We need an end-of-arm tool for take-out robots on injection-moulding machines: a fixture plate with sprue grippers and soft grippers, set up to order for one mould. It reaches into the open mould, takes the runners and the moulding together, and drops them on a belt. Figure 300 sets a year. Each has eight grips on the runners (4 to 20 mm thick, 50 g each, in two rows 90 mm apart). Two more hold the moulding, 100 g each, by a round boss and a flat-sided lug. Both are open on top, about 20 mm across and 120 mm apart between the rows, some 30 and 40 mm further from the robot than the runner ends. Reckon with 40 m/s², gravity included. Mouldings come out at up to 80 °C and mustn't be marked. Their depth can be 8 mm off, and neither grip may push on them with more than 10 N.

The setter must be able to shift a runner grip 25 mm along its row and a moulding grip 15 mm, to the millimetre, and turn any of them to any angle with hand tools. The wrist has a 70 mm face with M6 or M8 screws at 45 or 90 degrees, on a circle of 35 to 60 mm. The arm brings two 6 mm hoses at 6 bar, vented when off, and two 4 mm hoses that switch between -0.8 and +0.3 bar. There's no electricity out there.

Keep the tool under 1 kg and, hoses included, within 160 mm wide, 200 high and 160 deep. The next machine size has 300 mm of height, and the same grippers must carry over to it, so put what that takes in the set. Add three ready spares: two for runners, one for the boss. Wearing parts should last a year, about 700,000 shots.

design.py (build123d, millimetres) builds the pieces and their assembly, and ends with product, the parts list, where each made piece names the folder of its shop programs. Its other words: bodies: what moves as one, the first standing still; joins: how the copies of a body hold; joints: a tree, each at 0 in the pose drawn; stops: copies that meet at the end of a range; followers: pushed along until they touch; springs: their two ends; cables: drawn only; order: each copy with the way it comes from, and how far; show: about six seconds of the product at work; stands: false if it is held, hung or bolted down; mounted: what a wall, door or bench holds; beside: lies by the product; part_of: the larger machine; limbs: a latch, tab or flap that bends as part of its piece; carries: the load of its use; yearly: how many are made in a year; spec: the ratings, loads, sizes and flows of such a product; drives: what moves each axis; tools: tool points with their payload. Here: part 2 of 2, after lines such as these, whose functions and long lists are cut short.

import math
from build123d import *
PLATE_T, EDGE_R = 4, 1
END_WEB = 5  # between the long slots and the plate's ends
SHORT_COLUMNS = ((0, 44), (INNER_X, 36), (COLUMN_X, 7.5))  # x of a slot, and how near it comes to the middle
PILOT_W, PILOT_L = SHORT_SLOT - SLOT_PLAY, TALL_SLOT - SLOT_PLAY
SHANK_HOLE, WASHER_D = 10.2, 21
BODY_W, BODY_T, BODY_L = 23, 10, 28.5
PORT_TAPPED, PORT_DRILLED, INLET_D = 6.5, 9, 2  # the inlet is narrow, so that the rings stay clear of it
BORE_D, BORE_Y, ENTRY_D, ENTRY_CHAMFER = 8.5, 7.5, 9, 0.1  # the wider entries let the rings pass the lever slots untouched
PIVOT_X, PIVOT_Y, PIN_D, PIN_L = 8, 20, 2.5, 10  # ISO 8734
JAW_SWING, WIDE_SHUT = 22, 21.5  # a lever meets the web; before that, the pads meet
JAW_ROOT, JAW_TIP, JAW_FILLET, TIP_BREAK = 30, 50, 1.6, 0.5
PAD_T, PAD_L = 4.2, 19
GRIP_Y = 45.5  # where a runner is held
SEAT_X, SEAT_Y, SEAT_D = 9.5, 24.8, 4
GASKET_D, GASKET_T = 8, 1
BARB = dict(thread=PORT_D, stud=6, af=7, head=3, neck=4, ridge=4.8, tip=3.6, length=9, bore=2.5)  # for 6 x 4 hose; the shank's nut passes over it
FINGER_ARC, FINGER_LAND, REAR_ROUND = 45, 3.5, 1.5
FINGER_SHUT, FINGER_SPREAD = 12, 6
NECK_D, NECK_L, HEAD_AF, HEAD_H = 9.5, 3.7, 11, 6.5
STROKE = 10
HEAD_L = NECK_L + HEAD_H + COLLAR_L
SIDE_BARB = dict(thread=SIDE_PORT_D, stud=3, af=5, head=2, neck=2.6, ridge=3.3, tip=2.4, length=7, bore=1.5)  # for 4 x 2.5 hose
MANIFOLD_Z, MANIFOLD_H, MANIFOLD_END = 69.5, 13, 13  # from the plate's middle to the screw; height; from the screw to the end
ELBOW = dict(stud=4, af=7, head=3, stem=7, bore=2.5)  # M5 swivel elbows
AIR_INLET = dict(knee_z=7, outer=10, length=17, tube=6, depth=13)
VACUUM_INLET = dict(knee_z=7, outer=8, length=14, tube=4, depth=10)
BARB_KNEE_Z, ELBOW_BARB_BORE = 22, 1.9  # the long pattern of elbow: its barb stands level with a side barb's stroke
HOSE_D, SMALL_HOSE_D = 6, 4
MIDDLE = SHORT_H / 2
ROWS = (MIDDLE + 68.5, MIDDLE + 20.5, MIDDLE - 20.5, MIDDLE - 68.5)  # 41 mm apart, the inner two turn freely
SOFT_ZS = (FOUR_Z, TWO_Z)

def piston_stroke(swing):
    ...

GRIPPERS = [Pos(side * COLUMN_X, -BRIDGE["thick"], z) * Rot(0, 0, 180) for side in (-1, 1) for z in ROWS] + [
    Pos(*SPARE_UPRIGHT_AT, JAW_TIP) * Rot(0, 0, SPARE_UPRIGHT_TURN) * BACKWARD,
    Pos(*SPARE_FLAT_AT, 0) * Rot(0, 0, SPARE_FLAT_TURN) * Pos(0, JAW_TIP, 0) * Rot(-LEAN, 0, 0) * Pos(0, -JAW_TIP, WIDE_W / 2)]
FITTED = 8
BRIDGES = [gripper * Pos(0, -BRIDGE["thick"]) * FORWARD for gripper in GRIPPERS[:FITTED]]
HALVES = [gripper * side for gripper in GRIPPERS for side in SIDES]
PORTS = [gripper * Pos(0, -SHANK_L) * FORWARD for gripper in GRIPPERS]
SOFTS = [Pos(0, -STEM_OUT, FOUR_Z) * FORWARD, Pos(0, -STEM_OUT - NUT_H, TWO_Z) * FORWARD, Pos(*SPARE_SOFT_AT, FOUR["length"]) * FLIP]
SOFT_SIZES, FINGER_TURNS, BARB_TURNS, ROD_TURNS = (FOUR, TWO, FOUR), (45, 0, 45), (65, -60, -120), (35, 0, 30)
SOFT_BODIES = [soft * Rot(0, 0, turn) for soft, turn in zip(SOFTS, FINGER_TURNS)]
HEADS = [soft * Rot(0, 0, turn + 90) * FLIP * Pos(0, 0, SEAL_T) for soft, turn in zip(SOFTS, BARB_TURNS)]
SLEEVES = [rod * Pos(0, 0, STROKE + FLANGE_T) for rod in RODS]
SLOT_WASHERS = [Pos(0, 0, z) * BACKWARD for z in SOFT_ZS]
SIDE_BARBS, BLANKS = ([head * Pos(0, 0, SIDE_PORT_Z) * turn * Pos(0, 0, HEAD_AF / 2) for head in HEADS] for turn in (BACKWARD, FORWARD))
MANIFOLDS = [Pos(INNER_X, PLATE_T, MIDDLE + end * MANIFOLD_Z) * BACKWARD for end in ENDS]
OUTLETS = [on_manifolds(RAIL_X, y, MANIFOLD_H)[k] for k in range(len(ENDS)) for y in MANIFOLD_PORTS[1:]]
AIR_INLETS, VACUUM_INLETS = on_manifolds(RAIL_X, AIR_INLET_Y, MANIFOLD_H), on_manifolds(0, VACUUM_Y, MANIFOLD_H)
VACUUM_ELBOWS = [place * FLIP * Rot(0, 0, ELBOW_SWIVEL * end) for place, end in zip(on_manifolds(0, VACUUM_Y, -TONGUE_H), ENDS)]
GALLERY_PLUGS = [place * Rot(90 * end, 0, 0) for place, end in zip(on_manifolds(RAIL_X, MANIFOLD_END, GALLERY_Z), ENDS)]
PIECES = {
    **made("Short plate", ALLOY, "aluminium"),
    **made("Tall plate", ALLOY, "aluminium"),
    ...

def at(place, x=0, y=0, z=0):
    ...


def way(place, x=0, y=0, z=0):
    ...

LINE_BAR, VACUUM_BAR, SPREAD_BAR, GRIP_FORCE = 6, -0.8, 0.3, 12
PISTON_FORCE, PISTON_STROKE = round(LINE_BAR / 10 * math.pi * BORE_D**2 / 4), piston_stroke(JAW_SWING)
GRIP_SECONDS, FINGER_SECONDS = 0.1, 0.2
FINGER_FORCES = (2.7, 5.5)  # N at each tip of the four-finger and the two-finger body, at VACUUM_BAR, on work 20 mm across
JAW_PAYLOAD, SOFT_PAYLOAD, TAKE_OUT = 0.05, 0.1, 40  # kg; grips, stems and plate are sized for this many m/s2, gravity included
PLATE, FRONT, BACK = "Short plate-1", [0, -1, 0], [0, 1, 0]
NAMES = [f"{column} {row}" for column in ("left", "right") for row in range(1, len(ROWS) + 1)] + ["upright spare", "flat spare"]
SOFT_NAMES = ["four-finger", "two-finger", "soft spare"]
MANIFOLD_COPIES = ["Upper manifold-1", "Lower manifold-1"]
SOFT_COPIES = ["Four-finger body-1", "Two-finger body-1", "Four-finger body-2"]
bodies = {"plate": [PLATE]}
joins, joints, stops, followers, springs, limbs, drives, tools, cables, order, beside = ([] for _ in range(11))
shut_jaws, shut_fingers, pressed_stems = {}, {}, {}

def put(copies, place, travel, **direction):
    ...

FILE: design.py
def list_sprue_gripper(k):
    """Two pistons push the levers' tails apart; one spring opens both jaws."""
    name, place, n, fitted = NAMES[k], GRIPPERS[k], k + 1, k < FITTED
    housing, spring, nut = f"Gripper body-{n}", f"Jaw spring-{n}", f"Gripper nut-{n}"
    pins = [f"Pivot pin-{2 * k + j}" for j in (1, 2)]
    copies = [housing, spring, nut, f"Port gasket-{n}", f"Hose barb-{n}", *pins]
    carrier = name if fitted else "plate"
    if fitted:
        bodies[name] = [*copies, f"Gripper washer-{n}"]
    steps = [{"put": [housing]}]
    for j, hand in enumerate("ab"):
        half, m = HALVES[2 * k + j], 2 * k + j + 1
        lever, pad = f"Wide jaw-{m}", f"Wide pad-{m}"
        piston, o_ring = f"Piston-{m}", f"Piston ring-{m}"
        swing, stroke = f"{name} jaw {hand}", f"{name} piston {hand}"
        copies += [lever, pad, piston, o_ring]
        bodies[swing], bodies[stroke] = [lever, pad], [piston, o_ring]
        joins.extend([[pad, lever, "snap"], [pins[j], housing, "press"]])
        joints.append({"name": stroke, "type": "slide", "on": carrier, "moves": stroke, "at": at(half, y=BORE_Y), "axis": way(half, x=1), "range": [0, PISTON_STROKE]})
        joints.append({"name": swing, "type": "hinge", "on": carrier, "moves": swing, "at": at(half, PIVOT_X, PIVOT_Y), "axis": way(half, z=1), "range": [0, JAW_SWING]})
        followers.append({"joint": swing, "between": [lever, piston], "toward": -1})
        # the spare grippers have the same cylinders, but no hose until they are fitted
        drives.append({"joint": stroke, "by": [housing, piston], "rated": PISTON_FORCE, "peak": PISTON_FORCE, "speed": round(PISTON_STROKE / GRIP_SECONDS)})
        if fitted:
            shut_jaws[stroke] = piston_stroke(WIDE_SHUT)
        order.append({"group": stroke, "steps": [{"put": [piston]}, put([o_ring], half, 10, x=-1)]})
        order.append({"group": swing, "steps": [{"put": [lever]}, put([pad], half, 10, x=-1)]})
        steps += [put([f"@{stroke}"], half, BODY_W, x=1), *[put([spring], half, BODY_W, x=1)] * j, put([f"@{swing}"], half, BODY_W, x=1), put([pins[j]], place, 15, z=1)]
    springs.append({"copy": spring, "from": [f"{name} jaw b", at(place, -SEAT_X, SEAT_Y)], "to": [f"{name} jaw a", at(place, SEAT_X, SEAT_Y)]})
    steps += [put([f"Port gasket-{n}"], place, 10, y=-1), put([f"Hose barb-{n}"], place, 10, y=-1)]
    if not fitted:
        steps.append(put([nut], place, 35, y=-1))
        beside.extend(copies)
    order.append({"group": name, "steps": steps})


def list_slot(name, point, ends, guide, seat):
    """With its nut slack, a unit slides along its slot on its guide, and turns all round on its seat there; ends are (travel, two copies that meet)."""
    setting = f"{name} setting"
    bodies[setting] = [guide]
    joints.append({"name": setting, "type": "slide", "on": "plate", "moves": setting, "at": point, "axis": [0, 0, 1], "range": sorted(travel for travel, _ in ends), "holds_by": [guide, PLATE]})
    joints.append({"name": f"{name} turn", "type": "hinge", "on": setting, "moves": name, "at": point, "axis": BACK, "holds_by": [seat, guide]})
    stops.extend({"joint": setting, "at": travel, "between": pair} for travel, pair in ends)


def list_setting(k):
    """A fitted gripper is set between the slot's end and its neighbour's washer; its nut takes 6 N m."""
    bridge, washer = f"Slot bridge-{k + 1}", f"Gripper washer-{k + 1}"
    row, pair = k % len(ROWS), k - 1 if k % 2 else k + 1
    apart = ROWS[pair % len(ROWS)] - ROWS[row]
    to_neighbour = math.copysign(abs(apart) - WASHER_D, apart)
    reach = MIDDLE - END_WEB - PILOT_L / 2 if row in (0, len(ROWS) - 1) else SHORT_COLUMNS[-1][1] + PILOT_L / 2
    to_end = MIDDLE + math.copysign(reach, ROWS[row] - MIDDLE) - ROWS[row]
    list_slot(NAMES[k], at(BRIDGES[k]), [(to_end, [bridge, PLATE]), (to_neighbour, [washer, f"Gripper washer-{pair + 1}"])], bridge, f"Gripper body-{k + 1}")
    tools.append({"on": f"Gripper body-{k + 1}", "at": at(GRIPPERS[k], y=GRIP_Y), "payload_kg": JAW_PAYLOAD})


def list_soft_gripper(k):
    """Retaining compound holds the rod and shuts the airway; the cap has thread lock, and a worn body pulls off it.
    The rod runs in PTFE grease; the spring's 4 N return it under its payload, against about 2 N of friction."""
    name, skin, place, n, fitted = SOFT_NAMES[k], SOFT_COPIES[k], HEADS[k], k + 1, k < len(SOFT_ZS)
    cup = skin.replace("body", "cap")
    seal, head, rod, spring, sleeve, stop_nut, side_barb, blank, washer = (
        f"{piece}-{n}" for piece in ("Cap seal", "Stem head", "Stem rod", "Stem spring", "Stem sleeve", "Stop nut", "Side barb", "Blanking plug", "Slot washer"))
    stem, carrier, nuts = f"{name} stem", name if fitted else "plate", [f"Stem nut-{k}"] * bool(k)
    bodies[stem] = [skin, cup, head, rod, stop_nut, seal, side_barb, blank]
    joins.extend([[skin, cup, "snap"], [rod, head, "glue"], [cup, head, "glue"]])
    if fitted:
        # set from end to end of the middle slot; its nut takes 4 N m
        bodies[name] = [sleeve, spring, f"Flange nut-{n}", *nuts]
        reaches = (SHORT_COLUMNS[0][1] + PILOT_L / 2, MIDDLE - END_WEB - PILOT_L / 2)
        list_slot(name, at(SLOT_WASHERS[k]), [(MIDDLE + math.copysign(reach, SOFT_ZS[k] - MIDDLE) - SOFT_ZS[k], [washer, PLATE]) for reach in reaches], washer, (nuts or [sleeve])[0])
        pressed_stems[stem] = STROKE
        list_fingers(k)
    else:
        beside.extend([*bodies[stem], spring, sleeve, *nuts])
    joints.append({"name": stem, "type": "slide", "on": carrier, "moves": stem, "at": at(SLEEVES[k]), "axis": way(place, z=1), "range": [0, STROKE]})
    stops.extend([{"joint": stem, "at": 0, "between": [stop_nut, sleeve]}, {"joint": stem, "at": STROKE, "between": [head, sleeve]}])
    springs.append({"copy": spring, "from": [stem, at(place, z=NECK_L + HEAD_H)], "to": [carrier, at(place, z=HEAD_L + STROKE)]})
    order.append({"group": name, "steps": [
        {"put": [head]}, put([rod], place, 10, z=1), put([side_barb], place, 10, y=1), put([blank], place, 10, y=-1), put([seal], place, 15, z=-1), put([cup], place, 15, z=-1),
        put([spring], place, 45, z=1), put([sleeve], place, 30, z=1), put([stop_nut], place, 10, z=1), put([skin], place, 15, z=-1),
        *[put([copy], place, 25, z=1) for copy in nuts]]})


def list_fingers(k):
    skin, size, place = SOFT_COPIES[k], SOFT_SIZES[k], SOFT_BODIES[k]
    tools.append({"on": skin, "at": at(place, z=size["length"]), "payload_kg": SOFT_PAYLOAD})
    root_z, half_width = size["rim_z"] + size["dome"] - 1, size["rim"] * math.sin(math.radians(FINGER_ARC / 2)) + 0.5
    torque = round(FINGER_FORCES[k] * (size["length"] - root_z) / 1000, 3)
    for j in range(size["fingers"]):
        finger, turn = f"{SOFT_NAMES[k]} finger {j + 1}", Rot(0, 0, j * 360 / size["fingers"])
        corners = at(turn, size["tip_in"] - 2, -half_width, root_z), at(turn, size["rim"] + 1, half_width, size["length"] + 1)
        limbs.append({"name": finger, "of": skin, "box": [list(map(min, *corners)), list(map(max, *corners))], "range": [-FINGER_SPREAD, FINGER_SHUT],
                      "at": at(place * turn, (size["root_in"] + size["rim"]) / 2, 0, root_z), "axis": way(place * turn, y=-1)})
        drives.append({"joint": finger, "by": [skin, finger], "rated": torque, "peak": torque, "speed": round(FINGER_SHUT / FINGER_SECONDS)})
        shut_fingers[finger] = FINGER_SHUT


def list_manifold(k):
    """The gallery's plug is set in thread sealant, and the foot's screw in thread lock; that screw takes 2 N m."""
    place, block, n, outlets = MANIFOLDS[k], MANIFOLD_COPIES[k], k + 1, len(OUTLETS) // len(MANIFOLDS)
    ports = [len(GRIPPERS) + k * outlets + j + 1 for j in range(outlets)]
    joins.extend([copy, block, "glue"] for copy in (f"Gallery plug-{n}", f"Manifold screw-{n}"))
    order.append({"group": f"manifold {n}", "steps": [
        {"put": [block]}, put([f"Gallery plug-{n}"], GALLERY_PLUGS[k], 10, z=1), put([f"Port gasket-{j}" for j in ports], place, 10, z=1),
        *[put([f"Hose barb-{j}"], place, 10, z=1) for j in ports], put([f"Air inlet-{n}"], place, 25, z=1), put([f"Vacuum inlet-{n}"], place, 25, z=1)]})


def list_final_assembly():
    """The manifolds come from behind; units pass through the plate from the front and take their nuts from behind."""
    def step(copy, side, travel):
        order.append({"put": [copy], "from": side, "travel": travel})

    order.append({"put": [PLATE]})
    for n in range(1, len(MANIFOLDS) + 1):
        step(f"@manifold {n}", BACK, 20)
        step(f"Manifold washer-{n}", FRONT, 10)
        step(f"Manifold screw-{n}", FRONT, 20)
        step(f"Vacuum elbow-{n}", FRONT, 20)
    for n, name in enumerate(SOFT_NAMES[:len(SOFT_ZS)], 1):
        step(f"Slot washer-{n}", FRONT, 20)
        step(f"@{name}", FRONT, 40)
        step(f"Flange nut-{n}", BACK, 35)
    for k, name in enumerate(NAMES[:FITTED]):
        step(f"Slot bridge-{k + 1}", FRONT, 95)
        step(f"@{name}", FRONT, 90)
        step(f"Gripper washer-{k + 1}", BACK, 35)
        step(f"Gripper nut-{k + 1}", BACK, 35)
    # not fitted: the other plate and the spare units are set down beside the tool
    for copy in ("Tall plate-1", *(f"@{name}" for name in NAMES[FITTED:] + SOFT_NAMES[len(SOFT_ZS):])):
        step(copy, [0, 0, 1], 20)


# Supplies; the valves, the ejector and the stop circuit are the robot's, and there is nothing electric on the tool.
#   6 bar, 3/2 valve -> Air inlet-1 -> upper manifold -> four 6 x 4 hoses -> rows 1 and 2; the pistons sweep 2 cm3
#   6 bar, 3/2 valve -> Air inlet-2 -> lower manifold -> four 6 x 4 hoses -> rows 3 and 4; the pistons sweep 2 cm3
#   -0.8 bar to shut, +0.3 bar to spread -> Vacuum inlet-1 and -2 -> through the manifolds -> Vacuum elbow-1 and -2 -> one 4 x 2.5 hose each -> side barbs
# The robot's hoses come in sideways. Nothing stands within 37 mm of the wrist's axis, or further than 47 mm behind the plate.
# Each soft gripper's hose lies behind its body in a half round, which keeps a radius of 10.5 to 12 mm over the stem's whole stroke.
HOSE_GRIP, HOSE_BEND = 7, 3 * HOSE_D  # polyurethane
SMALL_HOSE_GAP, SMALL_LOOPS = 2, (13, 11.5)  # a hose ends short of a barb's root; the upper and the lower loop stand out beyond the barbs' tips
FED = (0, 1, 4, 5, 3, 2, 7, 6)  # the gripper that each outlet feeds
ROUND_THE_WRIST = (1, 2)  # these hoses run across the plate, then along their column
BARB_TIP, SIDE_BARB_TIP = GASKET_T + BARB["head"] + BARB["length"], SIDE_BARB["head"] + SIDE_BARB["length"]
BEND_Y = PLATE_T + MANIFOLD_H + BARB_TIP


def list_hoses():
    for outlet, k in zip(OUTLETS, FED):
        start, end = (Vector(at(port, z=BARB_TIP - HOSE_GRIP)) for port in (outlet, PORTS[k]))
        near, far = (Vector(point.X, BEND_Y + HOSE_BEND, point.Z) for point in (start, end))
        corners = [near, *[Vector(far.X, far.Y, near.Z)] * (k in ROUND_THE_WRIST), far]
        crest = []
        for a, b in zip(corners, corners[1:]):
            along = (b - a).normalized()
            points = [a + along * HOSE_BEND, b - along * HOSE_BEND] if (b - a).length > 2.5 * HOSE_BEND else [(a + b) / 2]
            crest += [["plate", list(point), list(along)] for point in points]
        cables.append({"d": HOSE_D, "finish": "clear", "through": [
            ["plate", list(start), BACK], ["plate", [start.X, BEND_Y, start.Z], BACK], *crest, [NAMES[k], [end.X, BEND_Y, end.Z], FRONT], [NAMES[k], list(end), FRONT]]})
    for name, port, place, loop in zip(SOFT_NAMES, SIDE_BARBS, VACUUM_ELBOWS, SMALL_LOOPS):
        on_barb = [at(port, z=SIDE_BARB["head"] + z) for z in (SMALL_HOSE_GAP, SIDE_BARB["length"])]
        on_elbow = [at(place, ELBOW["stem"] / 2 + x, 0, BARB_KNEE_Z) for x in (SIDE_BARB["length"], SMALL_HOSE_GAP)]
        start, end = Vector(on_barb[-1]), Vector(on_elbow[0])
        crest = (start + end) / 2 + Vector(way(port, z=loop))
        cables.append({"d": SMALL_HOSE_D, "finish": "clear", "through": [
            *[[f"{name} stem", point, way(port, z=1)] for point in on_barb], [name, list(crest), list((end - start).normalized())],
            *[["plate", point, way(place, x=-1)] for point in on_elbow]]})


for lister, count in ((list_setting, FITTED), (list_sprue_gripper, len(GRIPPERS)), (list_soft_gripper, len(SOFTS)), (list_manifold, len(MANIFOLDS))):
    for index in range(count):
        lister(index)
list_final_assembly()
list_hoses()

SAMPLES = (0, len(ROWS))  # one gripper of each column
flows = [{"of": "air", "bar": LINE_BAR, "in": at(PORTS[k], z=BARB_TIP - 1), "out": at(GRIPPERS[k], 0, BORE_Y - 3), "bore": INLET_D} for k in SAMPLES]
flows += [{"of": "air", "bar": SPREAD_BAR, "in": at(SIDE_BARBS[k], z=SIDE_BARB_TIP - 1), "out": at(SOFTS[k], z=SOFT_SIZES[k]["rim_z"]), "bore": SIDE_BARB["bore"]} for k in range(len(SOFT_ZS))]
flows += [{"of": "air", "bar": LINE_BAR, "in": at(AIR_INLETS[0], AIR_INLET["length"] - 2, 0, AIR_INLET["knee_z"]), "out": at(OUTLETS[3], z=BARB_TIP - 1), "bore": INLET_D},
          {"of": "air", "bar": SPREAD_BAR, "in": at(VACUUM_INLETS[0], VACUUM_INLET["length"] - 2, 0, VACUUM_INLET["knee_z"]),
           "out": at(VACUUM_ELBOWS[0], ELBOW["stem"] / 2 + SIDE_BARB["length"] - 1, 0, BARB_KNEE_Z), "bore": SIDE_BARB["bore"]}]
work = [{"drive": f"{NAMES[k]} piston a", "by": "fluid", "rated": PISTON_FORCE, "out": f"{NAMES[k]} jaw a", "travel": JAW_SWING,
         "newtons": GRIP_FORCE * (JAW_TIP - PAD_L / 2 - PIVOT_Y)} for k in SAMPLES]

product = {
    "name": "Fixture plate with sprue grippers and soft grippers",
    "yearly": 300,  # each set is fitted to order for one mould
    "part_of": "take-out robot of an injection-moulding machine",
    "stands": False,
    "mounted": [PLATE, "Tall plate-1"],  # the wrist's own screws hold the short plate; the tall one is loose, and goes there in its stead
    "beside": beside,
    "pieces": PIECES,
    "bodies": bodies,
    "joins": joins,
    "joints": joints,
    "stops": stops,
    "followers": followers,
    "springs": springs,
    "limbs": limbs,
    "drives": drives,
    "tools": tools,
    "carries": [{"on": [skin], "newtons": SOFT_PAYLOAD * TAKE_OUT} for skin in SOFT_COPIES[:len(SOFT_ZS)]],
    "cables": cables,
    "order": order,
    "show": [{"move": {**pressed_stems, **dict.fromkeys(shut_fingers, -FINGER_SPREAD)}, "seconds": 1.5},
             {"move": {**shut_jaws, **shut_fingers}, "seconds": 1.5},
             {"move": dict.fromkeys(pressed_stems, 0), "seconds": 1.5},
             {"move": dict.fromkeys({**shut_jaws, **shut_fingers}, 0), "seconds": 1.5}],
    "spec": {"grams": 910,
             "flows": flows, "work": work},
}
